Police and army bomb disposal teams need a tracked robot with an arm and a gripper. It goes to a suspect object, looks at it, and lifts or moves it while the operator stays out of range. Many finds lie in trains, buses and stairwells, so the robot must pass narrow aisles, turn on landings and climb steep stairs. It must also reach luggage racks and into vehicles.

It works in rain, mud and dust. The operator sees only through its cameras, and steers by radio or optical fibre. Nothing outside may snag on seats or railings. One failed switch must not keep the emergency stop from cutting drive power. One person must be able to change the battery in the field with a single hand tool.

The maker is a precision machine shop that assembles by hand. It has no foundry, and can keep only a few simple press moulds.

| Target or limit | Value |
|---|---|
| Yearly volume | 60 |
| Overall width | 460 mm at most |
| Length in the shortest driving state, arm not counted | 900 mm at most |
| Mass | 80 kg |
| Stairs | 200 mm rise, 240 mm going |
| Speed on level ground | 3 km/h at least |
| Reach ahead of the vehicle's foremost point | 1,200 mm at least |
| Reach above the floor | 2,000 mm at least |
| Load at full reach ahead, level ground | 5 kg |
| Load close in, posture free | 20 kg |
| Width of object gripped | 100 mm at least |
| Battery | 25.2 V nominal, 2 h of mixed work |
| Drive power off after loss of link | within 1 s |
| Existing accessories on the arm | M12 plugs, IEC 61076-2-101, eight poles, 12 V |

## Design

**What the stairs and the aisle ask**

The stairs rise at 40°, with nosings 312 mm apart. Climbing them takes a long footing, while the landing allows only 900 mm. The arm's worst case is 5 kg held level at full stretch.

**Running gear**

1. **Four flippers, each carrying its own track.** A fixed track must always have a nosing downhill of the centre of gravity. Even with that only 250 mm up, it needs 2 × (312 + 250 × tan 40°) = 1,040 mm between its end axles, which breaks the length limit. Flippers at the front only would leave the rear axle, 214 mm behind the middle, as the lower support. The centre of gravity would then have to lie below 214/tan 40° = 255 mm, and I estimate it higher with this arm. Four flippers stand on about 1,430 mm when lowered and fold upright to 800 mm. The straight lower run of each is 367 mm between wheel axles, so it always touches a nosing.

2. **Both drives of a corner on one axis.** The hull is only 230 mm wide. A 20 mm drive shaft for the sprocket runs through the flipper's hollow gear. At the peak of 60 N m its 14 mm waist sees 16 × 60,000/(π × 14³) = 111 MPa in torsion, where 42CrMo4 at 30 HRC yields at some 400. Bending by the track's pull and by drops, and fatigue, are still to be worked out. The two track gear pairs of an axle share one nylon grease case in the middle.

3. **A slipping clutch in each flipper.** A fall onto a flipper tip would otherwise go straight into the strain wave gear, which bears 372 N m at most. Two dry linings under a 12 kN disc spring slip at 2 × 12,000 × 0.35 × 0.030 = 252 N m. The angle encoder reads the hub after the clutch, so slip does not upset it.

4. **Rubber tracks over aramid cord and steel pins.** Two rows of drive lugs run astride a 7 mm rib, which holds the track sideways. A spring of 44 N/mm, squeezed by 16 mm, tightens it with about 700 N. The slider can give 14 mm of track. Jumping the 6 mm lugs over some 2.9 rad of wrap would need about 18 mm.

**An arm that is short in the aisle and long at the rack**

5. **A telescope in the upper arm.** With 660 mm to the elbow and 665 mm to the wrist, the fingertips reach only about 1,100 mm beyond the lowered tracks. A fixed upper arm 290 mm longer would reach far enough, but, folded at the same 24°, its elbow axis would lie some 175 mm behind the folded chassis. So a square tube slides 290 mm out of an octagonal one on acetal bushes. A 16 × 4 lead screw drives it and locks itself.

6. **Hollow strain wave reducers at the rotary joints.** They give the torque in a short housing and let the cables pass through the middle. Crossed roller bearings take the tilting moments. The turret's ring is rated at 1,300 N m, against about 250.

7. **Parallel jaws on crank links.** The spindle's 1,300 N is shared by two cranks with arms of 20 and 42 mm. Each pad presses with 650 × 20/42 = 310 N at any opening. Holding 20 kg then needs a friction of 196/(2 × 310) = 0.32, hence rubber pads. A V-groove keeps pipes from swinging.

**Torque needed and torque given**

The arm's own share rests on estimated masses.

| Axis | Needed | Rated | Source |
|---|---|---|---|
| Shoulder | 5 × 9.81 × 1.88 = 92, plus about 147 for the arm: 239 N m | 250 N m | 0.42 × 6 × 160 × 63 % |
| Elbow | about 80 N m | 90 N m | 0.2 × 4.5 × 160 × 63 % |
| Wrist, forearm roll | about 15 N m | 35, 25 N m | size 17 reducers bear 39 N m; the motors give 53 and 31 |
| Gripper roll | 5 kg held 100 mm off axis: 5 N m | 10 N m | size 14 reducer |
| Turret | none on level ground | 80 N m | 0.2 × 4.4 × 160, less losses |
| Telescope | 5 kg at full stretch: a friction of 0.2 × about 2,300 N on the bushes = 460 N | 750 N | 1.3 N m on a 4 mm lead at 37 % |
| Flipper | 97 × 9.81/4 × 0.52 = 124 N m, evenly loaded; about 157 at the heavier end | 180 N m | 1.05 × 1.9 × 160 × 63 % gives 200 |
| Sprocket | 97 × 9.81 × sin 40°/4 × 0.117 = 18 N m | 30 N m | 22 × 72/52 |

**Power, stop and cables**

8. **Seven cells in series, eight in parallel.** They give 25.2 V and 36 Ah, or 907 Wh. The pack slides on two acetal rails onto guide pins, which find it before the plug enters. One M5 screw holds it.

9. **Two contactors in series.** Stop buttons on stern and bow lie in series, since with the stern's alone someone at the bow would have to reach past some 680 mm of robot in an aisle. Each contact of either button cuts one channel: the first contactor, or the second together with the precharge relay. Either channel alone leaves the drives dead. Spring brakes then hold the joints, and the jaws' spindle locks itself. A watchdog does the same 0.5 s after the link is lost. A third button, on the operator's console, is to have two contacts in series that break the signal for which the watchdog waits; the console is still to be designed.

10. **Arm cables inside.** Only a short antenna lead at the shoulder's rear runs outside. Supply and data climb through the reducers and cross the telescope as coiled cords. A slip ring lets the gripper turn endlessly.

**Making 60 a year without a foundry**

- Hull: laser-cut 5052 sheet, with floor, bow and stern bent from one piece. The 7.94 mm sides take the threads for the corner drives. It is welded, then coated.
- Housings and arm links: milled from 6061, or from 7075 for the flipper frames, side arm, palm, fingers and gripper links. Round ones, such as the pedestal and the collar, are turned. Open shells with screwed lids let the cutter and the cables in.
- Shafts: turned from 42CrMo4 at 30 HRC, so they need no hardening afterwards.
- Arm tubes: sawn from extrusion, the outer one of 6063 and the inner one of 6061, and bonded to milled ends. A 0.2 mm glue line at the arm's root takes up the extrusion's scatter.
- Rails: milled from HDPE plate, on which the track slides.
- Gear cases: sintered from nylon powder, which needs no mould.
- Tracks and tyres: pressed in rubber moulds. The two lug rows are half a pitch apart, so the track mould's halves draw straight off.
- Bought: motors, all but the jaws' with brakes, reducers, bearings, seals, encoders, servo drives, computer, radios, cameras, cells and contactors.

**Order of assembly**

1. Weld, tap and coat the hull; fit the electrics tray.
2. Build each corner drive on the bench. Push in an axle's left one, slide the gear case over its gears, then push in the right one.
3. Plug in the leads, then add flippers, sprockets and tracks.
4. Close the hull with the deck and the service lid.
5. Slide in the battery, with the key switch off.
6. Add turret, shoulder and arm from the root outward, threading cables before each lid, and zero the encoders.

For service, the lid under the battery comes off with the arm in place. A jack screw in each flipper pushes the slider back for a track change. The clutch nut is reached with the flipper off.

**Check against the brief**

- Volume of 60: the processes above suit it; not costed.
- Width: met, 410 mm over the hub caps.
- Length: met, 800 mm with the flippers upright. A turn on the spot then sweeps about 900 mm, arm not counted; the buyer must name the smallest landing, and the turn is to be tested on it.
- Mass: **missed**. The groups add up to about 92 kg by estimate, without the further brakes asked for below. Flippers and corner drives must be lightened first, since each gram there counts four times; would the buyer take what then remains above 80 kg?
- Stairs: to be tested; footing and torque suffice by estimate, grip is open.
- Speed: met, 80 rpm on a 117 mm radius is 3.5 km/h.
- Reach ahead: met, about 1,390 mm beyond the lowered tracks.
- Reach up: met, 423 + 1,907 = 2,330 mm.
- 5 kg at full reach: to be tested. By calculation the shoulder has only 4 % in hand, and the estimated masses may be out by more. The front flippers must be down: the controller keeps the arm short until they are, and holds them down until it is short again.
- 20 kg close in: to be tested, grip above all. The torque suffices by estimate with the gripper hanging and the load near the elbow's plumb line. Held level, it would ask 52 N m of the wrist.
- Object width: met, 120 mm.
- Battery voltage and one-tool change: met. Two hours allow a mean of 454 W; to be tested.
- Loss of link and single-fault stop: the circuit provides for both, with 0.5 s for the link; to be tested.
- Accessories: plug and voltage met, with eight-pole M12 sockets for 12 V at shoulder, elbow and wrist. Each is fed from a converter of 1.5 A, which at shoulder and wrist also feeds a camera, and at the shoulder a radio too; the accessories' currents and pin assignment must be had from the buyer.
- Rain, mud and dust: seals and gaskets are fitted; to be tested.
- Radio, fibre and cameras: **missed** in part. Radios, a network socket for the fibre link and four camera positions are fitted, and are to be tested. The fibre's converter and reel are still to be designed: the fibre's length, its way out clear of the tracks, and a place for the reel.
- Nothing to snag: **missed** in part. The two antennas and the short antenna lead stand out and can catch. Low, covered antennas must replace both rods and the lead; their band and a place clear of arm and battery are to be worked out, and their range is to be tested. Tool holders and straps go on flush threads that are closed behind: studs would stand 20 mm out of the hull's sides, and strap brackets some 75 mm above the dock. The battery's handle is a strap that lies flat, 12 mm high at its ends, where a bow would stand out by 30. The stop buttons have to stand out, but the tracks of upright flippers reach 39 mm further.

I accept these weak spots, save where a change is asked for:

- Stretched sideways with 5 kg, the arm pulls with about 210 N m over the track's edge, and the chassis resists with about 150. Only the controller, which shortens the reach there, keeps the robot from tipping. This stays open: a second limit, independent of the controller, must be worked out.
- On side slopes above about 18° the turret cannot turn the stretched, loaded arm.
- The brakes of the flippers and of all belt-driven arm joints sit on the motors, so a broken belt frees the joint: a safe hold is **missed** there. Each of these joints needs a spring brake on its reducer's input shaft, past the belt; room has to be found. Their weight on the arm can use up the shoulder's 4 %, so its motor must be stronger too, within the 281 N m that its reducer bears.
- Turret, elbow and forearm roll have no hard stop; only the controller keeps them from winding up their cables. Each needs a stop just past its range.
- Play in the telescope's bushes can let the fingertips drop by about 7 mm at full stroke.

The model that follows still lacks lighter flippers and corner drives, the low antennas, the fibre's converter and reel, the brakes past the belts, the stronger shoulder motor, the three hard stops, the second limit on sideways reach and the operator's console, and must not be released before all of them are in it.

design.py (build123d, millimetres) builds the pieces and their assembly, and ends with product, the parts list, where each made piece names the folder of its shop programs. Part 1 of 6:

FILE: design.py
"""Bomb disposal robot: four track flippers, a seven-axis arm with a telescope, and a parallel gripper."""

from collections import defaultdict
from functools import cache, partial
from math import acos, asin, atan2, cos, degrees, dist, hypot, pi, radians, sin, tan

from build123d import *


def spot(radius, angle, about=(0, 0)):
    return about[0] + radius * cos(radians(angle)), about[1] + radius * sin(radians(angle))


def around(circle, count, start=0, about=(0, 0)):
    """Places at even steps on a bolt circle."""
    return [spot(circle / 2, start + 360 * k / count, about) for k in range(count)]


def pinned(circle, count):
    """Places at even steps on a circle: two opposite ones for dowels, the others for screws."""
    places = around(circle, count)
    return places[::count // 2], [place for k, place in enumerate(places) if k % (count // 2)]


def grid(xs, ys):
    return [(x, y) for x in xs for y in ys]


def both(size):
    return -size, size


def normal(a, b):
    """Angle of the outward normal of the tangent that runs anticlockwise from circle a to circle b, each (x, y, radius)."""
    return degrees(atan2(b[1] - a[1], b[0] - a[0]) - acos((a[2] - b[2]) / dist(a[:2], b[:2])))


# ======== Sizes

# ---- Standards, materials and finishes
PITCH = {2: 0.4, 2.5: 0.45, 3: 0.5, 4: 0.7, 5: 0.8, 6: 1, 8: 1.25, 10: 1.5, 12: 1.75}  # ISO 261
CLEARANCE = {2: 2.4, 2.5: 2.9, 3: 3.4, 4: 4.5, 5: 5.5, 6: 6.6}  # ISO 273
COUNTERBORE = {2: 4.4, 2.5: 5.2, 3: 6.2, 4: 7.8, 5: 9.5, 6: 11}
CAP_HEAD = {2: 3.8, 2.5: 4.5, 3: 5.5, 4: 7, 5: 8.5, 6: 10}  # ISO 4762
BUTTON_HEAD = {2.5: 4.7, 3: 5.7, 4: 7.6, 5: 9.5, 6: 10.5}  # ISO 7380
HEX_KEY = {2: 1.5, 2.5: 1.5, 3: 2, 4: 2.5, 5: 3, 6: 4}
# Every screw but the battery catch's goes in with a compound that locks and seals it, and lids and flanges are bedded in sealant
SCREW_STANDARD = {"Cap": "ISO4762", "Button": "ISO7380", "Sunk": "ISO10642"}
LEAD_IN, TIGHT, BONDED = 0.5, 0.01, 0.04  # chamfer; interference of bearing seats (k5, N7); play for retaining compound
THIN, SHEET, PLATE, STOUT, THICK = 1.9, 3.04, 4.76, 6.35, 7.94  # stock sheet
AL6061, AL7075, AL5052, AL6063 = "aluminium 6061-T6", "aluminium 7075-T6", "aluminium 5052-H32", "aluminium 6063-T6"
STEEL, STAINLESS, ACETAL = "alloy steel 42CrMo4", "stainless steel 303", "acetal (POM)"
GREY, OLIVE, BRONZE, BLACK = "#a9a5a3 anodised", "#8f9184 anodised", "#706b5e anodised", "#1c1e22 anodised"
ORIGIN = [(0, 0)]
UP, DOWN = (0, 0, 1), (0, 0, -1)

BEARINGS = {"6001": (12, 28, 8), "6804": (20, 32, 7), "6805": (25, 37, 7), "7000": (10, 26, 8)}
CROSSED_ROLLERS = {50: (80, 13, 670, 270), 120: (136, 8, 1300, 165)}  # bore: outside, width, static moment in N m, grams
ENCODER_WIDTH = 5
CORES = {1.5: 2.8, 4: 4.2, 16: 8}  # silicone single cores: mm2, outside diameter
STANDOFF_STUD = {14: 12, 15: 6}

# ---- Hull and axles
HULL_X, HULL_Y, HULL_TOP, HULL_CHINE = 322, 115, 212, 40
HULL_FLOOR = 70  # low enough to leave the floor's 3 mm fillet a land of 4.5 under the drives
AXLE_X, AXLE_Z = 214, 135

# ---- Corner drive: x toward the middle of the hull, y up, z outward from the robot's middle plane
CASE_D, FLANGE_MARGIN, FLANGE_FACE, NOSE_FLOOR, NOSE_FACE = 114, 11, 121, 112, 139
# strain wave cup set 32, 160 to 1: circular spline, flexspline's cup and boss, wave generator
SPLINE_D, SPLINE_Z, CUP_D, CUP_BOSS, CUP_FACE, CUP_BORE, WAVE_D, INPUT_D = 110, (50, 64), 80.7, 6.8, 88, 26, 77.2, 25
SPLINE_SCREWS, POSTS, CUP_CIRCLE = around(100, 12, 15), (2, 4, 7, 10), 40
CUP_DOWELS, CUP_SCREWS = around(CUP_CIRCLE, 4), around(CUP_CIRCLE, 4, 30) + around(CUP_CIRCLE, 4, 60)
TUBE_D, ROLLER_Z, CAP_FACE, CAP_PILOT, INPUT_BEARINGS, INPUT_END = 102, (91, 104), 44, 88, (34.5, 42.5), 23.5
NOSE_DOWELS, NOSE_FLOOR_SCREWS = pinned(91, 12)
LID_FACE, LID_SCREWS, ENCODER_LEAD = 14.5, [SPLINE_SCREWS[k] for k in POSTS], spot(53.3, 75)
PIVOT_D, PIVOT_BORE, PIVOT_THREAD, PIVOT_END = 45, 22, 132.5, 146.5
PIVOT_HUB, PIVOT_SEAL, PIVOT_FACE, ARM_FACE = 90, 110, 142, 154
PIVOT_DOWELS, PIVOT_SCREWS = pinned(82, 12)
CLUTCH_D, LINING, CLUTCH_PLATE, CLUTCH_WEB, CLUTCH_SPRING, CLUTCH_Z = 72, 2, PLATE, 6, 4, NOSE_FLOOR + 0.5
SPUR_MODULE, GEAR_TEETH, PINION_TEETH, SPUR_BACKLASH, GEAR_Z, GEAR_WEB = 1.5, 72, 52, 0.1, (3.5, 13), 3.5
TRACK_MOTOR_ANGLE, FLIPPER_MOTOR_ANGLE = -6, 30
TRACK_MOTOR = spot(SPUR_MODULE * (GEAR_TEETH + PINION_TEETH) / 2, TRACK_MOTOR_ANGLE)
TRACK_MOTOR_D, TRACK_MOTOR_FACE, TRACK_MOTOR_CIRCLE, FLIPPER_MOTOR_FACE, MOTOR_EAR = 62, 20, 48, 42, 19
PINION_ROOM, GEAR_CASE_HALF, GEAR_SEAL, GEAR_SEAL_Z, GEAR_SEAL_SEAT = 42, 20.5, 3, 16, 2.1
CHEEK_SCREWS, CHEEK_MARGIN = grid((-20, 36), [-68.5]), 5.5  # under the floor, clear of its weld
FLANGE_SCREWS = [spot(CASE_D / 2 + 6, a) for a in (105, 150, 210)] + CHEEK_SCREWS + [(106, -55.5), (133, -35), (127, 23.5), (90, 56), (36, 65)]
FLANGE_DOWELS = [spot(CASE_D / 2 + 6, 180), (108, 39.5)]
DRIVE_D, DRIVE_WAIST, DRIVE_COLLAR, DRUM_Z, DRUM_CLAMP = 20, 14, 25, 156, 181
DRUM_KEY, DRUM_KEY_Z = 20, 168
DRIVE_SPLINE, CLUTCH_SPLINE = (6, 5, 7.5), (8, 8, 19.5)  # grooves, their width, their floor from the axis
DRIVE_SPLINE_END, TIP_PLAY = 11.5, 0.15
FLANK_PLAY = {DRIVE_SPLINE: BONDED, CLUTCH_SPLINE: 0.1}  # the gear is bonded, the clutch plates slide
# The track motor's shaft and its pinion are splined to ISO 14, 6 x 13 x 16, centred on the minor diameter, with flanks H11/d10
MOTOR_TEETH, MOTOR_MINOR, MOTOR_MAJOR, MOTOR_TOOTH, MOTOR_FLANK_PLAY, PINION_HUB = 6, 13, 16, 3.5, 0.1, 26

# ---- Flipper: x toward the tip, y up, z across from the middle of the track
FLIPPER_ANGLE, FLIPPER_LENGTH, TRACK_Y, TRACK_WIDTH = 23.5, 520, 172, 56
LOWER_AXLE, TIP_AXLE = spot(191, -30), (FLIPPER_LENGTH, 0)
WHEEL_D, TYRE, WHEEL_Z, WHEEL_HOLE, WHEEL_HOLE_CIRCLE, AXLE_HALF = 140, 3, (20, 28), 32, 87, 23
SPROCKET_D, SPROCKET_TEETH, SPROCKET_WIDTH, SPOKES, SPOKE_WIDTH, HUB_D, HUB_Z = 229, 48, 22, 16, 6, 104, (194, 200)
HUB_SCREWS, SKIRT_SCREWS, SPROCKET_TURN = around(80, 12, 15), around(132, 8), -1.35  # the turn brings its teeth between the track's lugs
LUGS, BAND, LUG_FOOT, LUG_TOP, TRACK_PIN = 54, 5, 22, 8, 3
DRIVE_LUG, DRIVE_LUG_Z, GUIDE_RIB = 6, (4, 19), 7  # two rows of lugs run between the wheels, astride a rib on sprocket and rails
DRIVE_LUG_ROWS = (1, 0.5), (-1, 0)  # side, and shift in pitches
TRACK_PATH = ((0, 0, SPROCKET_D / 2 + BAND / 2), (*LOWER_AXLE, WHEEL_D / 2 + BAND / 2), (*TIP_AXLE, WHEEL_D / 2 + BAND / 2))
FRAME_HALF, ROCKER_PIVOT, ROCKER_WEB = 10, 270, 2.5
ROCKER_SPAN, ROCKER_ANGLE = dist(LOWER_AXLE, TIP_AXLE), normal(*TRACK_PATH[1:]) + 90
ROCKER_AT = Pos(*LOWER_AXLE) * Rot(0, 0, ROCKER_ANGLE)
RAIL_DEPTH, RAIL_HALF, RAIL_BOSS = 26, 16, 19.5
TOP_RUN = Rot(0, 0, normal(TRACK_PATH[2], TRACK_PATH[0]) - 90) * Pos(0, SPROCKET_D / 2) * Rot(-90, 0, 0)
TOP_RAIL_SCREWS, LOWER_RAIL_SCREWS = [(254, 0), (269, 0)], grid((70, 300), both(5.5))
ARM_NOSE, ARM_SHOULDER, ARM_END, ARM_HALF, ARM_BACK, STEM_END, STEM_HALF = 122, 152, 236, 22, -22, 193, 12
COVER_SCREWS, STRIP_X, STRIP, SIDE_STRIP_X, SIDE_STRIP_Y = grid((181, 202, 223), both(17.5)), (195, 231), 2, (211, 233), 8.2
COVER_SEAM, WINDOW_SCREWS, SCRAPER, SCRAPER_SCREWS = 174, grid([132], both(9.5)), THIN, grid(both(16), [-17])
CHANNEL_Y, CHANNEL_Z = STEM_HALF + STRIP + 0.05, FRAME_HALF + STRIP + 0.1
STOP_PIN, JACK_TIP, JACK_Z, GUIDE_D, GUIDE_X = 220, 230, -17.5, 15, (124, 230)
SPRING_D, SPRING_WIRE, SPRING_COILS, SPRING_FREE, SPRING_LENGTH = 23.5, 4, 8, 72, 56  # 44 N/mm, which presses with 700 N
SPRING_SEAT, SLIDER_TRAVEL = STEM_END - SPRING_LENGTH, (-7, 5)  # 14 mm of track given and 10 taken up; it would need 18 to jump the sprocket
SLIDER_SCREWS = [(ROCKER_PIVOT + 14, 17), tuple((TOP_RUN * Pos(261.5, 0, -RAIL_DEPTH - 6)).position)[:2]]
LAP_DOWEL_CIRCLE, CORD, CORD_WIDTH = 22, 1, 48

# ---- Deck, tower, dock and battery
HULL_INSIDE, TUB_RADIUS, GASKET, GASKET_FREE = HULL_Y - THICK, 4, 1, 1.5
DECK, FOREDECK = HULL_TOP + GASKET + SHEET, HULL_TOP + GASKET + STOUT  # the foredeck carries the arm
DECK_SEAM, DECK_GAP, RIM_END, RIM_SIDE = -52, 1.2, 305, 101  # behind the seam the deck is a lid over the electrics
EDGE_SCREWS = grid((-305, -214, -136, DECK_SEAM - 6, DECK_SEAM + 6, 46, 136, 214, 305), both(HULL_Y - THICK / 2))
RIM_SCREWS = grid((-313.5, DECK_SEAM + 6, 313.5), both(50))
SIDE_THREADS = grid(both(52), [94])
TURRET_X, TOWER_R, TOWER_WALL, TOWER_TOP, TOWER_PLATE = -230, 88, 10, 259, 6
DOCK_X, DOCK_Y, DOCK_TOP, PLUG_Z = (-95, -70, -62), 86, 336, 262
TOWER_SCREWS = [spot(TOWER_R - TOWER_WALL / 2, a) for a in (90, 135, 180, 225, 270)] + grid((52, 104), both(TOWER_R - TOWER_WALL / 2))
DOCK_SCREWS, DOCK_FEET = grid(both(DOCK_Y - 4), (230, 272, 314)), grid([DOCK_X[1] + 4], (-60, 0, 60))
DOCK_EDGE, DOCK_EDGE_SCREWS = DOCK_TOP + 2, grid([DOCK_X[1] + 4], (-78, 0, 78))
DOCK_STUDS, GUIDE_DEPTH, PLUG_DEPTH = grid((280, 289, 298, 307), [DOCK_X[1] - 4]), 22, 14  # pins find the battery before its plug enters
GUIDE_PINS, STRAP_THREADS = grid(both(92), [243]), grid((278, 326), [DOCK_X[1] + 4])
BATTERY_X, BATTERY_Y, BATTERY_FLOOR, BATTERY_TOP, BATTERY_WALL, BATTERY_FLANGE, LANE_DEPTH = (-42, 350), 104, DECK + 8, 295, 2.5, 5, 2.5
BATTERY_SCREWS = grid(range(-26, 335, 90), both(BATTERY_Y + 3.5))
CELL_SCREWS, MONITOR_SCREWS = grid((4, 336), both(45)), grid((30, 70), (241, 257))
RAIL_SCREWS, RAIL_Y, KEY_SCREWS = (-20, 140, 300), 75, grid([-20], both(25))  # the battery slides on two rails, its key between them
HANDLE_SCREWS, GAUGE_SCREWS = grid(both(70), [247]), grid(both(32), [274])
CLEATS, CLEAT_HEIGHT, CATCH_SCREWS = grid((108, 298), both(68)) + [(200, 0)], 3.5, grid([HULL_X + 14], both(16))
WHIP, WHIP_FOOT, LINK_SOCKET, DECK_PORT, DECK_RADIO = (272, 124), 96, (62, 308), (-150, 0), (-160, 45)

# ---- Fittings in the hull
TRAY = HULL_FLOOR + SHEET + PLATE
TRAY_SCREWS, DRIVE_X, DRIVE_Y = [(-80, 46), (-34, -52), (92, -46), (92, 46)], {"track": 72, "flipper": 24}, 78
BOARD_SIZE, BOARD_HOLES, BOARD_THICKNESS, BOARD_SPACER = (94, 110), grid(both(42), both(50)), 1.6, 5
BRACKET_X, BRACKET_FOOT, BRACKET_SCREWS, BOARD_HEIGHT = 53, 23, grid([16], both(40)), 68  # the board stands behind the computer, with its sockets along the top
BRACKET_WINDOW = (*both(40), BOARD_HEIGHT - 40, BOARD_HEIGHT + 37, 8)
ENDS, SIDES = {"front": -1, "rear": 1}, {"left": -1, "right": 1}
# kind, place and turn of each unit on the tray
TRAY_UNITS = {"contactor 1": ("contactor", (-54, 28), 270), "contactor 2": ("contactor", (-54, -28), 90), "resistor": ("resistor", (-82, -33), 90),
              "relay": ("relay", (-20, -34), 90), "fuse": ("fuse", (-20, 16), 270), "bus": ("bus", (8, 0), 90), "computer": ("computer", (38, 0), 270)}
TRAY_UNITS |= {f"{end} {side} {axis}": ("drive", (ENDS[end] * x, SIDES[side] * DRIVE_Y), 90 - 90 * SIDES[side]) for end in ENDS for side in SIDES for axis, x in DRIVE_X.items()}
CAMERA_Z, STOP_BUTTON, MAIN_SWITCH, CATCH_Z = (203, 150), (-66, 168), (66, 168), 198
LOOM_Y, LOOM_X = 28, (140, 245)  # the cables to bow and stern lie on the floor, beside the gear cases
CABLE_CLIPS = grid(LOOM_X, both(LOOM_Y)) + [(-x, LOOM_Y) for x in LOOM_X]

# ---- Electric units and their plugs
# boxes with two ears: length, width, height, distance between the screws
BOXES = {"drive": (34, 44, 18, 40), "servo": (34, 24, 12, 41), "junction": (80, 44, 24, 88), "hub": (44, 42, 18, 52), "computer": (92, 26, 64, 100), "radio": (44, 44, 17, 52),
         "fuse": (44, 22, 24, 52), "bus": (92, 30, 30, 100), "contactor": (38, 38, 46, 46), "resistor": (28, 14, 14, 36), "relay": (24, 20, 26, 32)}
# length, width, height over the socket, grams, sold as
PLUGS = {"main": (13, 13, 16, 7, "insulated single-pole plug 120 A for 16 mm2"), "supply": (16, 8, 14, 3.5, "two-pole plug 30 A for 4 mm2"),
         "tab": (8, 4, 12, 0.7, "insulated flat receptacle 6.3 mm, 20 A"), "power": (15, 6, 8, 1.5, "latching plug with two poles of 15 A and two signal poles"),
         "signal": (12, 5, 5, 0.4, "latching plug with eight poles of 1.5 A"), "motor": (18, 7, 8, 2, "latching motor plug with three poles of 10 A and ten signal poles"),
         "drive": (24, 12, 20, 8, "latching motor plug with three poles of 30 A and ten signal poles"), "network": (14, 14, 22, 4, "shielded plug RJ45, IEC 60603-7, with short boot"),
         "video": (12, 12, 22, 4, "shielded four-pole camera plug"), "aerial": (8, 8, 12, 2, "push-on coaxial plug, 50 ohm"),
         "angled power": (15, 6, 12, 2, "latching right-angle plug with two poles of 15 A and two signal poles"),
         "angled motor": (18, 7, 12, 2.5, "latching right-angle motor plug with three poles of 10 A and ten signal poles")}
SOCKET_DEPTH, ANGLED_EXIT = 5, 8.5
# each unit's sockets: plug, x, y, turn
SOCKETS = {"drive": {"motor": ("drive", 0, 14, 0), "supply 1": ("supply", -10, -3, 90), "encoder": ("signal", 0, -3, 90), "supply 2": ("supply", 10, -3, 90),
                     "CAN 1": ("signal", -8.5, -17, 0), "CAN 2": ("signal", 8.5, -17, 0)},
           "servo": {"supply": ("power", -12.5, 0, 90), "onward": ("power", -4.5, 0, 90), "motor": ("motor", 4.5, 0, 90), "encoder": ("signal", 13, 0, 90)},
           "junction": {"supply": ("supply", -30, -10, 90)} | {f"way {k}": ("power", 15 * k - 30, -10, 90) for k in range(1, 5)}
           | {f"data {k}": ("signal", 15 * k - 45, 10, 90) for k in range(1, 6)},
           "hub": {"supply": ("power", -15, -10, 90)} | {f"way {k}": ("power", 10 * k - 15, -10, 90) for k in range(1, 4)}
           | {f"data {k}": ("signal", 12 * k - 24, 10, 90) for k in range(1, 4)},
           "computer": {f"network {k}": ("network", 18 * k - 36, -4, 0) for k in range(1, 4)} | {"video 1": ("video", 36, -4, 0), "video 2": ("video", -36, -4, 0)}
           | {name: ("signal", x, 8.5, 0) for name, x in (("CAN right", -36), ("12 V", -12), ("link", 12), ("CAN left", 36))},
           "radio": {"data": ("signal", 10, -10, 0), "aerial": ("aerial", 10, 10, 0)},
           "fuse": {"in": ("main", -14, 0, 0), "side way": ("tab", 0, 0, 90), "out": ("main", 14, 0, 0)},
           "bus": {"plus": ("main", -37, -4, 0), "minus": ("main", 37, -4, 0), "return": ("tab", 37, 9, 0)} | {f"way {k}": ("supply", 11 * k - 33, 5, 90) for k in range(1, 6)},
           "contactor": {"in": ("main", -11, 0, 0), "out": ("main", 11, 0, 0), "in tab": ("tab", -6, 12, 0), "out tab": ("tab", 6, 12, 0), "coil": ("signal", 0, -13, 0)},
           "resistor": {"in": ("tab", -8, 0, 0), "out": ("tab", 8, 0, 0)},
           "relay": {"in": ("tab", -6, 5, 0), "out": ("tab", 6, 5, 0), "coil": ("signal", 0, -5, 0)}}

# ---- Arm: each link has x along it, y across it in the arm's plane, and z along its pitch axis
SHOULDER_AHEAD, SHOULDER_Z, UPPER_ARM, UPPER_ARM_Y, FOREARM, STROKE = 60, 423, 660, 92, 665, 290
SHOULDER_ANGLE, FOREARM_ANGLE, WRIST_ANGLE = 24.3, 18.8, -78.5  # above the rear horizon, above the front horizon, from the forearm
PEDESTAL_FOOT, FLARE_D, NECK_D, TURRET_SEAL = 279, 136, 102, (126, 134, 5)
SLEW_Z, SLEW_BORE, SKIRT_D, BASE_FOOT, BASE_SCREWS = (263, 271), 120, 124, 255, around(144, 12, 15)  # the slewing ring
BARREL_R, CORE_HALF, CORE_REAR, CORE_TOP, CORE_WALL, SHOULDER_PLATE, COVER_FACE, COVER_WALL = 65, 50, 190, 104, 8, PLATE, 92, 2
CORE_THROAT = 21  # the way for turret motor and cables runs through the floor and its blend
CORE_SCREWS = [(-61, 0), (4, 61), (50, 100), (105, 100), (160, 100), (186, 60), (186, 0), (176, -53), (105, -61), (0, -61)]
PLATE_SCREWS = [spot(60.5, 135), spot(60.5, 225), (78, 100), (186, 30), (52, -59.5)]  # they hold the drive when the cover is off
PORT, ELBOW_PORT, WRIST_PORT = 16, (6, 80), (0, 68)
MAST_PORT, MOUNT_ANGLE, CAMERA_SLOPE = (0, 100), 129, Pos(28, 84.5, 14) * Rot(0, 0, 47.3) * Rot(-90, 0, 0)
ANTENNA_SOCKET, ANTENNA_FOOT = (-32, 41), Pos(CORE_REAR + 20, 22, 43) * Rot(0, 0, -3) * Rot(-90, 0, 0)
ROOT_R, ROOT_NOSE, ROOT_HALF, ROOT_FLOOR, GLUE_LINE, LINK_HALF, LID = 60, 110, 50, 10, 0.2, 40, SHEET  # the arm's root lies behind the shoulder
TUBE, TUBE_CORNER, TUBE_WALL, TUBE_X, TUBE_SCREWS = 68, 12, 2.5, (42, 522), grid(both(6), [51])
INNER_TUBE, INNER_WALL, INNER_X, NUT_X = 50.8, 2, (62, 526), (90, 114)  # the telescope is drawn in
BUSH_LENGTH, BUSH_SCREW, GREASE_PLUGS, TAIL_SCREWS = 30, (498, 16), grid((303, 403), [16]), grid((70, 84), [0])
BUSH_PLAY = 0.35  # across each tube, whose widths scatter by 0.3
ELBOW_R, HOUSING_Z, HOUSING_END, NOSE_END, NOSE_HALF, COLLAR_D, COLLAR_END = 43.5, (-35, 50), 122, 178, 39, 80, 207
BLOCK_R, BLOCK_BACK, BLOCK_SEAT, BLOCK_DRIVE = 46.5, -50, -24, (-107, 0)  # behind the elbow
END_FLANGE, BLOCK_SCREWS, BLOCK_DOWELS = 7, grid(both(34), both(33)), grid(both(34), [0])
END_SPIGOT, END_BORE, END_PINS = 38, 34, grid((INNER_X[1] - 30, INNER_X[1] - 10), [0])
BLOCK_REAR = INNER_X[1] + END_FLANGE - UPPER_ARM
FOREARM_HALF, FOREARM_Z, FOREARM_END, SIDE_ARM_R, SIDE_ARM_FACE = 31, 32, (578, 548), 32, -52
WRIST_X, WRIST_Y, WRIST_Z, WRIST_FACE = (-63, 92), (-50, 35), 31, 97
WRIST_COLLAR_D, WRIST_COLLAR_END, NECK_SEAL, WRIST_PLUG = 60, 116, (42, 55, 7), (66, 17)
GLAND_D, GLAND_Z = 65.3, (-29, -26.3)  # ISO 3601-2 for a 62 x 2 O-ring
ROOT_LID_SCREWS = [spot(ROOT_R - 3.5, a) for a in (70, 125, 180, 235, 290)] + grid([102], both(ROOT_HALF - 7))
BLOCK_LID_SCREWS = [spot(BLOCK_R - 4, a) for a in (0, 90, 270)] + grid([-62], both(38.5)) + grid([BLOCK_REAR + 6], both(36.5))
HOUSING_SCREWS = [spot(40.5, a) for a in (130, 230)] + grid((20, 68, 104), both(40.5))
NOSE_SCREWS, SIDE_ARM_SCREWS, FRONT_SCREWS = grid(both(33), both(27)), grid((538, 560), both(19)), grid((-47, 32), both(24))
NOSE_SPOT_FACES = {160: 35.5, 167: 31.5}  # place along the forearm: height of the flat on which the drill starts
FOREARM_LID_SCREWS = grid(range(234, 540, 75), both(FOREARM_HALF - 2.7))
SIDE_LID_SCREWS = [(477, 0)] + grid((508, 548, 588, 628), both(SIDE_ARM_R - 3.5)) + [spot(SIDE_ARM_R - 3.5, a, (FOREARM, 0)) for a in (-60, 0, 60)]
WRIST_LID_SCREWS = [(-60, -8)] + grid((-28, 45, 76), (-47, 32))

# ---- Arm drives
TURRET_SEAT, TURRET_OUTPUT, TURRET_INPUT, TOWER_BORE, TURRET_LEAD = 289, 268, 322.5, 41, 46
TURRET_FLANGE_SCREWS, TURRET_OUTPUT_SCREWS, TURRET_DOWELS, TURRET_INPUT_SCREWS = around(102, 12), around(57, 12), around(66, 2, 15), around(35.5, 6)
TURRET_MODULE, TURRET_TEETH, TURRET_PINION_TEETH, TURRET_BACKLASH, TURRET_GEAR_Z = 0.5, 88, 20, 0.06, (343, 348.5)
TURRET_MOTOR = (TURRET_MODULE * (TURRET_TEETH + TURRET_PINION_TEETH) / 2, 0)
PEDESTAL_TOP, PEDESTAL_SCREWS = SHOULDER_Z - BARREL_R + 2, [spot(34, a) for a in (65, 110, 155, 205, 250, 295)]
PEDESTAL_HAUNCH = 6  # inside, where the top meets the wall; it ends just short of the screws' heads
# size: housing diameter, length, its screw circle, screws, thread; output diameter, circle, screws, thread, pilot; input diameter, bore, stub
REDUCERS = {14: (55, 26, 48, 6, 3, 39, 31, 6, 3, 24, 14, 10, 9), 17: (62, 32, 55, 6, 3, 40, 32, 6, 4, 22, 18, 14, 14),
            25: (85, 50, 76, 8, 4, 60, 48, 8, 5, 34, 24, 19, 15), 32: (112, 70, 100, 10, 5, 85, 68, 8, 6, 54, 30, 24, 22)}
REDUCER_RATINGS = {14: (100, 11, 330), 17: (100, 39, 500), 25: (160, 108, 1250), 32: (160, 281, 2800)}  # ratio, average N m, grams
OUTPUT_DOWELS = {14: 3, 17: 4, 25: 6, 32: 8}  # diameters
GUIDE_AHEAD = {"shoulder": 2, "elbow": 18, "forearm roll": 53, "wrist": 2}  # how far a cable guide stands out of its reducer
# stages of the body, shaft diameter and length, pilot, screw circle, screws, thread, grams, rating
MOTORS = {22: (((22, 18), (22, 32), (22, 13), (20, 7)), 4, 16, 10, 17, 3, 2, 140, "planetary gear motor 22 mm, 24 V 40 W, 5 to 1, 0.19 N m at 1800 rpm"),
          36: (((36, 26), (36, 42), (34, 16), (30, 8)), 8, 19, 16, 28, 4, 3, 420, "planetary gear motor 36 mm, 24 V 100 W, 4 to 1, 1.05 N m at 770 rpm"),
          45: (((45, 27), (40, 14), (34, 7)), 5, 14, 14, 24, 3, 3, 250, "servo motor 45 mm, 24 V 90 W, 0.2 N m at 4300 rpm"),
          60: (((60, 38), (50, 20), (40, 8)), 8, 22, 22, 38, 4, 4, 560, "servo motor 60 mm, 24 V 150 W, 0.42 N m at 3400 rpm")}
# pitch, width, teeth of the reducer's pulley, of the motor's pulley, of the belt, profile
BELTS = {"shoulder": (3, 9, 96, 16, 156, "HTD 3M"), "flipper": (3, 9, 42, 22, 84, "HTD 3M"),
         "elbow": (3, 6, 72, 16, 94, "GT3 3MGT"),  # it bears 120 N, and is pulled with 26 at the rated torque and 51 at the peak
         "forearm roll": (2, 6, 42, 16, 56, "GT2"), "wrist": (2, 6, 68, 16, 202, "GT2"), "gripper roll": (2, 6, 30, 26, 65, "GT2")}
BELT_SETTING = 1  # each way; the short belts of the rolls are set in the play of their holes
SHOULDER_MOTOR_ANGLE, SHOULDER_MOTOR_TURN, GRIPPER_MOTOR_ANGLE = 20, 45, 150
PLATE_WINDOW, PLATE_WINDOWS = 24, [(76, 20), (112, 9), (160, 9)]
CONDUITS, CONDUIT_D, CONDUIT_LENGTH, CORD_EXIT, LEAD_WAY = grid(both(16.5), [16.5]), 9.525, 362, (16.5, -16.5), (-REDUCERS[17][2] / 2, 0)
SHOULDER_DRIVES, SHOULDER_RADIO, JUNCTION = {"turret": ((65, -41), 180), "telescope": ((84, 81), 0), "shoulder": ((152, 81), 0)}, (80, 66), (127, -28)
ELBOW_UNITS = {"elbow hub": ("hub", (54, -7.5)), "forearm roll": ("servo", (92, -12))}
FOREARM_UNITS, FOREARM_BED = {"forearm hub": ("hub", (275, 0)), "gripper roll": ("servo", (335, 0)), "jaws": ("servo", (385, 0)), "wrist": ("servo", (435, 0))}, (243, 461)

# ---- Gripper: x along the tool from the wrist axis, y the way the jaws move
PALM_X, PALM_HALF, PALM_Z = (125, 184), (38, 62), 15
PALM_NOSE, VEE_X, VEE_HALF, VEE_DEPTH = 195, 265, 14, 8  # the crosshead's guide, and a groove across the fingers for pipes
PIVOT_X, PIVOT_Y, LINK, LINK_Z, LEVER = 176, (35, 55), 42, 4.8, 20  # levers in the palm
JAW_GAP, JAW_OPEN, JAW_PAD, FINGER_TIP, FINGER_Z, FINGER_BACK = 56, 120, 2, 292, 11, 61
PALM_SCREWS, NECK_DOWELS = [spot(REDUCERS[14][6] / 2, a) for a in (30, 150, 210, 330)], around(REDUCERS[14][6], 2)
FINGER_SCREWS, SPINDLE_FACE, PALM_SEAT = grid((214, 238, 251), both(7.6)), 146, 147

# ---- Terminals on the power board, from its middle
TERMINALS = {"supply": (36, -39), "relay": (36, -21), "coil 1": (36, -7), "coil 2": (36, 12), "stop": (36, 30), "12 V": (22, -49), "link": (23.5, 49)}


# ======== Sketches and features
def outline(*corners):
    """A polygon through corners (x, y) or (x, y, radius)."""
    points = [c[:2] for c in corners]
    if sum(a[0] * b[1] - a[1] * b[0] for a, b in zip(points, points[1:] + points[:1])) < 0:
        points.reverse()
    with BuildSketch() as shape:
        Polygon(*points, align=None)
        for x, y, radius in (c for c in corners if len(c) == 3 and c[2]):
            fillet(shape.vertices().sort_by_distance((x, y, 0))[0], radius)
    return shape.sketch


def rect(x0, x1, y0, y1, radius=0):
    return outline((x0, y0, radius), (x1, y0, radius), (x1, y1, radius), (x0, y1, radius))


def discs(diameter, places=ORIGIN):
    with BuildSketch() as shape:
        with Locations(*places):
            Circle(diameter / 2)
    return shape.sketch


def wrap(*circles):
    """What a band encloses that is laid anticlockwise round circles (x, y, radius)."""
    with BuildSketch() as shape:
        with BuildLine():
            for before, this, after in zip(circles[-1:] + circles[:-1], circles, circles[1:] + circles[:1]):
                on, off = normal(before, this), normal(this, after)
                ThreePointArc(*(spot(this[2], a, this) for a in (on, on + (off - on) % 360 / 2, off)))
                Line(spot(this[2], off, this), spot(after[2], off, after))
        make_face()
    return shape.sketch


def blend(sketch, radius):
    """Rounds every sharp corner of a sketch."""
    with BuildSketch() as shape:
        add(sketch)
        sharp = []
        for corner in shape.vertices():
            ways = [e.tangent_at(t) for e in shape.edges() for t in (0, 1) if (e.position_at(t) - Vector(corner)).length < 1e-4]
            if abs(ways[0].dot(ways[1])) < 0.999:
                sharp.append(corner)
        fillet(sharp, radius)
    return shape.sketch


def pattern(sketch, count):
    with BuildSketch() as shape:
        with PolarLocations(0, count):
            add(sketch)
    return shape.sketch


def involute(module, teeth, backlash, helix=0):
    """Section of a 20 degree gear, with a tooth on +x."""
    pitch = module * teeth / 2 / cos(radians(helix))
    base, root, tip = pitch * cos(atan2(tan(radians(20)), cos(radians(helix)))), pitch - 1.25 * module, pitch + module

    def half(r):
        roll, at_pitch = acos(min(base / r, 1)), acos(base / pitch)
        return degrees(pi / 2 / teeth - backlash / 2 / pitch + tan(at_pitch) - at_pitch - tan(roll) + roll)

    foot = max(base, root)
    with BuildLine() as tooth:
        for side in both(1):
            ThreePointArc(*(spot(r, side * half(r)) for r in (foot, pitch, tip)))
            if foot > root:
                Line(spot(root, side * half(foot)), spot(foot, side * half(foot)))
        Line(spot(tip, -half(tip)), spot(tip, half(tip)))
        Line(spot(root, half(foot)), spot(root, 360 / teeth - half(foot)))
    return Face(Wire([edge.rotate(Axis.Z, 360 * k / teeth) for k in range(teeth) for edge in tooth.edges()]))


def pad(sketch, z0, z1, on=Plane.XY, mode=Mode.ADD):
    """Extrudes a sketch between two heights over a plane."""
    extrude(on.offset(z0) * sketch, amount=abs(z1 - z0), dir=on.z_dir * (1 if z1 > z0 else -1), mode=mode)


def cut(sketch, z0, z1, on=Plane.XY):
    pad(sketch, z0, z1, on, Mode.SUBTRACT)


def spin(*corners, on=Plane.XY, mode=Mode.ADD):
    """Revolves a section about the plane's z; its corners are (diameter, z) or (diameter, z, chamfer)."""
    ring, points = [Vector(c[0] / 2, c[1]) for c in corners], []
    for k, corner in enumerate(corners):
        sides = (ring[k - 1], ring[(k + 1) % len(ring)])
        points += [ring[k] + (side - ring[k]).normalized() * corner[2] for side in sides] if len(corner) == 3 else [ring[k]]
    revolve(on * (Plane.XZ * outline(*((p.X, p.Y) for p in points))), Axis(on.origin, on.z_dir), mode=mode)


def sleeve(bore, outer, z0, z1):
    spin((bore, z0), (outer, z0), (outer, z1), (bore, z1))


def holes(diameter, places, z0, z1, on=Plane.XY):
    cut(discs(diameter, places), z0, z1, on)


def slots(width, places, z0, z1, angle=0):
    """Slots in which a motor is set to tighten its belt."""
    for place in places:
        cut(wrap(*((*spot(reach, angle, place), width / 2) for reach in both(BELT_SETTING))), z0, z1)


def cones(diameter, places, z, way, on):
    """90 degree countersinks of a diameter at z."""
    with Locations(*(on.location * Pos(x, y, z) * Rot(0 if way > 0 else 180, 0, 0) for x, y in places)):
        Cone(diameter / 2, diameter / 5, 0.3 * diameter, align=(Align.CENTER, Align.CENTER, Align.MIN), mode=Mode.SUBTRACT)


def seat(diameter, z0, z1, at=(0, 0), on=Plane.XY):
    """A bore with a lead-in chamfer at its mouth, z0."""
    lead = LEAD_IN if z1 > z0 else -LEAD_IN
    corners = (0, z0), (diameter + 2 * LEAD_IN, z0), (diameter, z0 + lead), (diameter, z1), (0, z1)
    spin(*corners, on=Plane(on.location * Pos(*at)), mode=Mode.SUBTRACT)


def tapped(size, places, z0, z1, on=Plane.XY, blind=True):
    """Threads from z0 to z1; a blind one is drilled three pitches deeper."""
    holes(size, places, z0, z1, on)
    if blind:
        holes(round(size - PITCH[size] - 0.001, 2 if size < 3 else 1), places, z1, z1 + 3 * PITCH[size] * (1 if z1 > z0 else -1), on)


def cleared(size, places, z0, z1, on=Plane.XY, sunk=False, bored=0):
    """Clearance holes for screws whose heads lie at z0: plain, countersunk, or counterbored so deep."""
    way = 1 if z1 > z0 else -1
    holes(CLEARANCE[size], places, z0, z1, on)
    if bored:
        holes(COUNTERBORE[size], places, z0, z0 + way * bored, on)
    if sunk:
        cones(2.24 * size, places, z0, way, on)


def spline_grooves(spline, z0, z1):
    """Grooves along a shaft, with straight flanks from z0 to z1 and the cutter's round beyond."""
    count, width, floor = spline
    for k in range(count):
        cut(wrap((0, z0, width / 2), (0, z1, width / 2)), floor, floor + width, Plane.YZ.rotated((0, 0, 360 * k / count)))


def splined(diameter, spline):
    """The broached bore for a splined shaft; it bears on the flanks."""
    count, width, floor = spline
    return discs(diameter + 2 * TIP_PLAY) - pattern(rect(floor + TIP_PLAY, diameter, *both((width - FLANK_PLAY[spline]) / 2)), count)


def motor_spline(minor, flank_play=0, tip_play=0):
    """The section of the track motor's shaft or, with play, of the pinion's broached bore."""
    teeth = pattern(rect(minor / 4, MOTOR_MAJOR, *both((MOTOR_TOOTH + flank_play) / 2)), MOTOR_TEETH)
    return (discs(minor) + teeth) & discs(MOTOR_MAJOR + 2 * tip_play)


def rim(part, z):
    """The outer edges of the largest flat face at a height."""
    return max((f for f in part.faces().filter_by(Plane.XY) if abs(f.center().Z - z) < 1e-3), key=lambda f: f.area).outer_wire().edges()


# ======== The parts list
PIECES, MAKERS = {}, {}


def thread(size, z0, z1, places=ORIGIN, on=Plane.XY, male=False, pitch=None):
    ends = [[list(on.from_local_coords((x, y, z))) for z in (z0, z1)] for x, y in places]
    return [{"male": male, "d": size, "pitch": pitch or PITCH[size], "from": a, "to": b} for a, b in ends]


def enter(name, maker, **entry):
    PIECES[name], MAKERS[name] = entry, cache(maker)
    return name


def made(material, finish, **more):
    """Lists a piece that the shop makes, under its function's name."""
    def listed(maker):
        folder = maker.__name__.removeprefix("make_")
        enter(folder.replace("_", " ").capitalize(), maker, folder=folder, material=material, finish=finish, **more)
        return maker
    return listed


def bought(sold_as, material, finish, grams, **more):
    """Lists a bought piece, under its function's name."""
    def listed(maker):
        name = maker.__name__.removeprefix("make_").replace("_", " ").capitalize()
        enter(name, maker, bought=sold_as, material=material, finish=finish, grams=grams, **more)
        return maker
    return listed


# ======== Standard parts
def make_screw(head, size, length):
    with BuildPart() as part:
        tip = (0, -length), (size, -length, 0.12 * size)
        if head == "Cap":
            top = size
            spin(*tip, (size, 0), (CAP_HEAD[size], 0), (CAP_HEAD[size], top, 0.1 * size), (0, top))
        elif head == "Button":
            top, across = 0.55 * size, BUTTON_HEAD[size]
            spin(*tip, (size, 0), (across, 0), (across, 0.15 * top), (0.85 * across, 0.55 * top), (0.48 * across, top), (0, top))
        else:
            top = 0
            spin(*tip, (size, -0.62 * size), (2.24 * size, 0), (0, 0))
        cut(outline(*around(HEX_KEY[size] * (1.25 if head == "Cap" else 1) / cos(pi / 6), 6)), top, top - 0.4 * size)
    return part.part


def screw(head, size, length, grade=""):
    return enter(f"{head} screw M{size}x{length}", partial(make_screw, head, size, length),
                 bought=f"{SCREW_STANDARD[head]} M{size}x{length} {grade}".strip(), finish="blackened steel" if grade else "stainless steel")


def make_set_screw(size, length):
    with BuildPart() as part:
        spin((0, -length), (size, -length, 0.12 * size), (size, 0), (0, 0))
        cut(outline(*around(size / 2 / cos(pi / 6), 6)), 0, -0.6 * size)
    return part.part


def set_screw(size, length):
    return enter(f"Set screw M{size}x{length}", partial(make_set_screw, size, length), bought=f"ISO4026 M{size}x{length}", finish="stainless steel")


def make_nut(size, flats, height):
    with BuildPart() as part:
        pad(outline(*around(flats / cos(pi / 6), 6)) - discs(size), 0, height)
    return part.part


enter("Nut M4", partial(make_nut, 4, 7, 3.2), bought="ISO4032 M4", finish="stainless steel")


def make_ring(bore, outer, width, edge=0.3):
    with BuildPart() as part:
        spin((bore, 0), (outer, 0, edge), (outer, width, edge), (bore, width))
    return part.part


def dowel(diameter, length):
    return enter(f"Pin {diameter}x{length}", partial(make_ring, 0, diameter, length, diameter / 10),
                 bought=f"ISO2338 {diameter}x{length}", finish="stainless steel")


def make_diamond_pin(diameter, length, head):
    """Round where it is pressed in, under z = 0. Its head is a slip fit, and relieved along x: it bears on two lands, each a third of its diameter wide."""
    land, point, over_lands = (diameter / 7, diameter / 2), 0.4 * diameter, diameter - 0.025
    diamond = outline((point, 0), land, (-land[0], land[1]), (-point, 0), (-land[0], -land[1]), (land[0], -land[1]))
    with BuildPart() as part:
        spin((0, head - length), (diameter, head - length, diameter / 10), (diameter, 0), (over_lands, 0), (over_lands, head, diameter / 10), (0, head))
        cut(discs(diameter + 1) - diamond, 0, head)
    return part.part


def diamond_pin(diameter, length, head):
    """Goes into a bought reducer, whose holes scatter: it carries torque, and leaves the centring to a pilot or a round dowel"""
    return enter(f"Diamond pin {diameter}x{length}", partial(make_diamond_pin, diameter, length, head),
                 bought=f"locating dowel pin {diameter} x {length}, hardened, press-fit shank, diamond head {head:g} long", material="steel", finish="stainless steel")


def bearing(code):
    """Outer and inner ring of a ball bearing; the 7 series has angular contact."""
    bore, outer, width = BEARINGS[code]
    split = bore + 0.32 * (outer - bore)
    entry = {"bought": f"BEARING {code}"}
    if code[0] == "7":
        entry = {"bought": f"angular contact ball bearing {code}, {bore} x {outer} x {width}", "material": "bearing steel", "finish": "bright steel"}
    weights = [{"grams": round(share * (outer**2 - bore**2) * width / 190)} if code[0] == "7" else {} for share in (0.7, 0.3)]
    return (enter(f"Bearing {code} outer ring", partial(make_ring, split + 0.1, outer, width), **entry, **weights[0]),
            enter(f"Bearing {code} inner ring", partial(make_ring, bore, split, width, 0.1), **entry, **weights[1]))


def crossed_roller(bore):
    """Outer and inner ring."""
    outer, width, moment, grams = CROSSED_ROLLERS[bore]
    split = (bore + outer) / 2
    entry = {"bought": f"crossed roller bearing {bore} x {outer} x {width}, static moment {moment} N m", "material": "bearing steel", "finish": "bright steel"}
    return (enter(f"Crossed roller {bore} outer ring", partial(make_ring, split + 0.05, outer, width), grams=round(0.56 * grams), **entry),
            enter(f"Crossed roller {bore} inner ring", partial(make_ring, bore, split - 0.05, width, 0.1), grams=round(0.44 * grams), **entry))


def make_lip_seal(shaft, outer, width):
    lip = shaft + min(6, outer - shaft - 6)
    with BuildPart() as part:
        spin((shaft + 2, 0), (outer, 0), (outer, width, LEAD_IN), (outer - 4, width), (outer - 4, 2), (lip, 2), (lip, width - 1), (shaft, width - 1), (shaft, width - 3))
    return part.part


def lip_seal(shaft, outer, width):
    return enter(f"Lip seal {shaft}", partial(make_lip_seal, shaft, outer, width), material="rubber", finish="black rubber",
                 bought=f"rotary shaft seal {shaft} x {outer} x {width}, type A, nbr", grams=round(outer / 3))


def face_seal(bore, outer, width):
    return enter(f"Face seal {outer}", partial(make_ring, bore, outer, width, 1), material="rubber", finish="black rubber",
                 bought=f"axial lip seal {bore} x {outer} x {width}, nbr", grams=round(outer / 15))


def make_grommet(hole, wall):
    with BuildPart() as part:
        spin((hole - 4, -1.5, 1), (hole + 4, -1.5), (hole + 4, 0), (hole, 0), (hole, wall), (hole + 4, wall), (hole + 4, wall + 1.5), (hole - 4, wall + 1.5, 1))
    return part.part


def make_cable_guide(size, ahead):
    """Sits in a reducer's output, and keeps the cables off its fast hollow shaft."""
    length, (bore, stub) = REDUCERS[size][1], REDUCERS[size][-2:]
    inside, outside, land, end = bore - 2.2, bore - 1, bore - 2 * BONDED, length + ahead
    with BuildPart() as part:
        spin((inside, -stub - 0.5), (outside, -stub - 0.5), (outside, length / 2), (land, length / 2 + 2), (land, length - 1), (outside, length - 1), (outside, end), (inside, end))
    return part.part


def cable_guide(joint, size):
    return enter(f"{joint.capitalize()} cable guide", partial(make_cable_guide, size, GUIDE_AHEAD[joint]), material="PC", finish="white plastic",
                 bought=f"cable protection bush for hollow unit {size}, standing out {GUIDE_AHEAD[joint]} mm", grams=round(size**2 / 220 + GUIDE_AHEAD[joint] / 40, 1))


@bought("cable protection bush 25 mm with flange", "PC", "white plastic", 14)
def make_turret_cable_guide():
    top, land = TURRET_GEAR_Z[1] + 1, TOWER_BORE - 2 * BONDED
    with BuildPart() as part:
        spin((23, BASE_FOOT, 2), (land, BASE_FOOT), (land, BASE_FOOT + 6, LEAD_IN), (25, BASE_FOOT + 6), (25, top), (23, top))
    return part.part


def grommet(hole, wall):
    return enter(f"Grommet {hole}", partial(make_grommet, hole, wall), bought=f"open cable grommet for a {hole} mm hole, epdm",
                 material="rubber", finish="black rubber", grams=round(hole / 14, 1))


def lead_bush(length):
    return enter(f"Lead bush {length}", partial(make_ring, 2.5, 5.8, length, 0.2), bought=f"ribbed rubber cable bush for a 5.5 mm hole, {length} long",
                 material="rubber", finish="black rubber", grams=round(length / 40, 1))


def make_key(width, length):
    with BuildPart() as part:
        pad(wrap(((width - length) / 2, 0, width / 2), ((length - width) / 2, 0, width / 2)), 0, width)
    return part.part


def key(width, length):
    return enter(f"Key {width}x{length}", partial(make_key, width, length), material=STEEL, finish="bright steel",
                 bought=f"parallel key DIN6885 A {width} x {width} x {length}, steel 42CrMo4", grams=round(width**2 * length / 140, 1))


def make_lock_nut(size, outer, width):
    with BuildPart() as part:
        spin((size, 0), (outer, 0), (outer, width - 3), (size + 7, width), (size, width))
        cut(pattern(rect(outer / 2 - 2.5, outer, -3, 3), 4), 0, width)
    return part.part


def lock_nut(size, outer, width):
    return enter(f"Shaft nut M{size}", partial(make_lock_nut, size, outer, width), material="steel C45", finish="blackened steel",
                 bought=f"self-locking slotted shaft nut DIN 981 M{size} x 1.5", grams=2 * size, threads=thread(size, 0, width, pitch=1.5))


def encoder(bore, outer, inner_stator=False):
    """Stator and rotor of an absolute ring encoder."""
    sold_as, split = f"absolute ring encoder {bore} x {outer}, 17 bit, 5 V", (bore + outer) / 2
    stator, rotor = [(split + 0.6, outer - BONDED), (bore + BONDED, split - 0.6)][::-1 if inner_stator else 1]
    return (enter(f"Encoder {bore} stator", partial(make_ring, *stator, ENCODER_WIDTH), bought=sold_as, material="FR4", finish="green plastic", grams=round(outer / 5)),
            enter(f"Encoder {bore} rotor", partial(make_ring, *rotor, ENCODER_WIDTH), bought=sold_as, material=AL6061, finish="black plastic", grams=round(bore / 4)))


def make_standoff(length):
    with BuildPart() as part:
        pad(outline(*around(5.5 / cos(pi / 6), 6)), 0, length)
        pad(discs(3), 0, -STANDOFF_STUD[length])
        holes(3, ORIGIN, length, length - 7)
    return part.part


def standoff(length):
    return enter(f"Standoff M3x{length}", partial(make_standoff, length), bought=f"hexagon standoff M3 x {length}, male-female",
                 material="brass C360", finish="nickel", grams=round(length / 5),
                 threads=thread(3, 0, -STANDOFF_STUD[length], male=True) + thread(3, length, length - 7))


# ======== Corner drives
def flipper_motor_at():
    return spot(belt_centres("flipper"), FLIPPER_MOTOR_ANGLE)


def corner_outline(play, *lugs):
    """Gear tube, lid and flipper motor, as they pass through the hull's side."""
    return wrap((0, 0, CASE_D / 2 + play), *lugs, (*TRACK_MOTOR, PINION_ROOM + play), (*flipper_motor_at(), MOTOR_EAR + 3 + play))


def lid_outline(play=0):
    """Round the track's gear and pinion, 1.5 beyond their tips."""
    return wrap((0, 0, CASE_D / 2 + play), (*TRACK_MOTOR, PINION_ROOM + play))

@made(AL6061, OLIVE)
def make_corner_housing():
    """The flange on the hull's side, with a nose round the pivot and a hood over the motors' ends."""
    hoods = ((59, TRACK_MOTOR), (40, flipper_motor_at()))
    flange = corner_outline(FLANGE_MARGIN, *((x, y, CHEEK_MARGIN) for x, y in CHEEK_SCREWS))
    with BuildPart() as part:
        pad(flange & rect(-80, TRACK_MOTOR[0] + PINION_ROOM + CHEEK_MARGIN, -80, HULL_TOP - AXLE_Z), HULL_Y, FLANGE_FACE)
        pad(discs(CASE_D), ROLLER_Z[1] - 2, HULL_Y)
        pad(wrap((0, 0, PIVOT_SEAL / 2 + 3), *((*at, bore / 2 + 2.5) for bore, at in hoods)), FLANGE_FACE, NOSE_FACE)
        seat(PIVOT_SEAL, NOSE_FACE, NOSE_FLOOR + 1.5)
        holes(PIVOT_SEAL - 6, ORIGIN, NOSE_FLOOR, NOSE_FACE)
        cut(blend(wrap((0, 0, PIVOT_SEAL / 2), *((*at, bore / 2) for bore, at in hoods)) - discs(CASE_D + 4), 5), HULL_Y, NOSE_FACE - 2)
        seat(TUBE_D, ROLLER_Z[1] - 2, ROLLER_Z[1])
        seat(68, NOSE_FLOOR, ROLLER_Z[1])
        cleared(5, NOSE_FLOOR_SCREWS, NOSE_FLOOR, ROLLER_Z[1], sunk=True)
        holes(3.2, [ENCODER_LEAD], ROLLER_Z[1] - 2, NOSE_FLOOR + 1.5)
        holes(5.02, NOSE_DOWELS, NOSE_FLOOR, ROLLER_Z[1])
        cleared(5, FLANGE_SCREWS, FLANGE_FACE, HULL_Y)
        holes(4.98, FLANGE_DOWELS, FLANGE_FACE, HULL_Y)
    return part.part


@made(AL6061, OLIVE)
def make_corner_housing_mirrored():
    with BuildPart() as part:
        mirror(make_corner_housing(), Plane.YZ)
    return part.part


@made(AL7075, OLIVE)
def make_gear_tube():
    """Holds circular spline and pivot bearing on one axis. Its end is faced to the bearing as measured, so that the housing clamps the outer ring."""
    (low, high), face, bore = ROLLER_Z, SPLINE_Z[1], CROSSED_ROLLERS[50][0] - TIGHT
    with BuildPart() as part:
        spin((SPLINE_D, face - 3, LEAD_IN), (CASE_D, face - 3), (CASE_D, face + 8), (92, face + 8), (92, low - 3), (TUBE_D - 0.03, low - 3), (TUBE_D - 0.03, high, LEAD_IN),
             (bore, high, LEAD_IN), (bore, low), (72, low), (72, low - 3), (84, low - 3), (84, face), (SPLINE_D, face))
        tapped(5, SPLINE_SCREWS, face, face + 8, blind=False)
        tapped(5, NOSE_FLOOR_SCREWS, high, high - 9.5)
        holes(4.98, NOSE_DOWELS, high, high - 10)
    return part.part


@made(AL6061, OLIVE)
def make_gear_cap():
    """Closes the greased gear room, and carries the input shaft and, on an ear along x, the flipper motor."""
    at, face, (low, high) = (belt_centres("flipper"), 0), SPLINE_Z[0], INPUT_BEARINGS
    (_, outer, width), ear = BEARINGS["6805"], wrap((0, 0, MOTOR_EAR), (*at, MOTOR_EAR))
    with BuildPart() as part:
        pad(blend(discs(CASE_D) + ear, 4), CAP_FACE, face + 3)
        pad(discs(CAP_PILOT - 0.04), CAP_FACE - 2, CAP_FACE)
        chamfer(rim(part, CAP_FACE - 2), LEAD_IN)
        pad(discs(outer + 9), low, CAP_FACE)
        pad(ear & rect(53, 100, -30, 30), FLIPPER_MOTOR_FACE - 4, CAP_FACE)
        holes(SPLINE_D, ORIGIN, face, face + 3)
        holes(84, ORIGIN, high + width, face)
        cut(discs(84) - discs(outer + 7), CAP_FACE + 2, face)
        cut(rect(at[0] - MOTOR_EAR - 0.2, 100, -30, 30), FLIPPER_MOTOR_FACE, face + 3)
        holes(outer - 3, ORIGIN, low, face)
        seat(outer - TIGHT, low, low + width)
        seat(outer - TIGHT, high + width, high)
        slots(MOTORS[36][3] + 0.2, [at], low, face)
        slots(CLEARANCE[3], motor_screws(36, at), low, face)
        cleared(5, SPLINE_SCREWS, CAP_FACE, face)
    return part.part


@made(AL6061, OLIVE)
def make_corner_lid():
    """Closes the gear case, and carries the drive shaft's sealed inner bearing and the track motor; its four posts are centred on the gear cap."""
    _, outer, width = BEARINGS["6804"]
    with BuildPart() as part:
        pad(lid_outline(), LID_FACE, TRACK_MOTOR_FACE)
        chamfer(rim(part, LID_FACE), 1)
        pad(discs(13.6, LID_SCREWS), TRACK_MOTOR_FACE, CAP_FACE)
        pad(discs(outer + 9), TRACK_MOTOR_FACE, INPUT_END - 0.5)
        holes(CAP_PILOT, ORIGIN, CAP_FACE - 3, CAP_FACE)
        holes(outer - 3, ORIGIN, LID_FACE, CAP_FACE)
        seat(outer - TIGHT, LID_FACE, LID_FACE + width)
        seat(32, TRACK_MOTOR_FACE, LID_FACE, TRACK_MOTOR)
        cleared(5, around(TRACK_MOTOR_CIRCLE, 4, 45, TRACK_MOTOR), LID_FACE, TRACK_MOTOR_FACE, sunk=True)
        cleared(5, LID_SCREWS, LID_FACE, CAP_FACE, bored=7.5)
    return part.part


@made(AL6061, OLIVE)
def make_corner_lid_mirrored():
    with BuildPart() as part:
        mirror(make_corner_lid(), Plane.YZ)
    return part.part


@made("PA12", "grey plastic")
def make_gear_case():
    """Holds the grease round both track gear pairs of an axle. It floats between the two corner lids, which slide into its ends"""
    half, play = GEAR_CASE_HALF, 0.3
    with BuildPart() as part:
        pad(lid_outline(play + 2), -half, half)
        for side in both(1):
            pad(lid_outline(GEAR_SEAL_SEAT + 1.6), side * (LID_FACE - 0.5), side * half)
            cut(lid_outline(play), side * (LID_FACE - play), side * half)
            cut(lid_outline(GEAR_SEAL_SEAT), side * (GEAR_SEAL_Z - 0.2), side * (GEAR_SEAL_Z + GEAR_SEAL + 0.2))
            chamfer(part.faces().sort_by(Axis((0, 0, 0), (0, 0, side)))[-1].inner_wires()[0].edges(), LEAD_IN)
        cut(blend(discs(CASE_D + play) + discs(2 * PINION_ROOM + play, [TRACK_MOTOR]), 30), -half, half)
    return part.part


@bought("closed-cell nbr sponge strip 3 x 3, joined to a ring", "foam", "black rubber", 2)
def make_gear_case_seal():
    with BuildPart() as part:
        pad(lid_outline(GEAR_SEAL_SEAT) - lid_outline(GEAR_SEAL_SEAT - GEAR_SEAL), *both(GEAR_SEAL / 2))
    return part.part


CUP_SET = "strain wave reducer, cup component set 32, 160 to 1, 137 N m, solid wave generator with bore 25"  # 216 N m on average, 372 at most


@bought(CUP_SET, "alloy steel", "grey steel", 445)
def make_circular_spline():
    with BuildPart() as part:
        spin((CUP_D + 0.7, SPLINE_Z[0]), (SPLINE_D - 0.02, SPLINE_Z[0], LEAD_IN), (SPLINE_D - 0.02, SPLINE_Z[1], LEAD_IN), (CUP_D + 0.7, SPLINE_Z[1]))
        cleared(5, SPLINE_SCREWS, *SPLINE_Z)
    return part.part
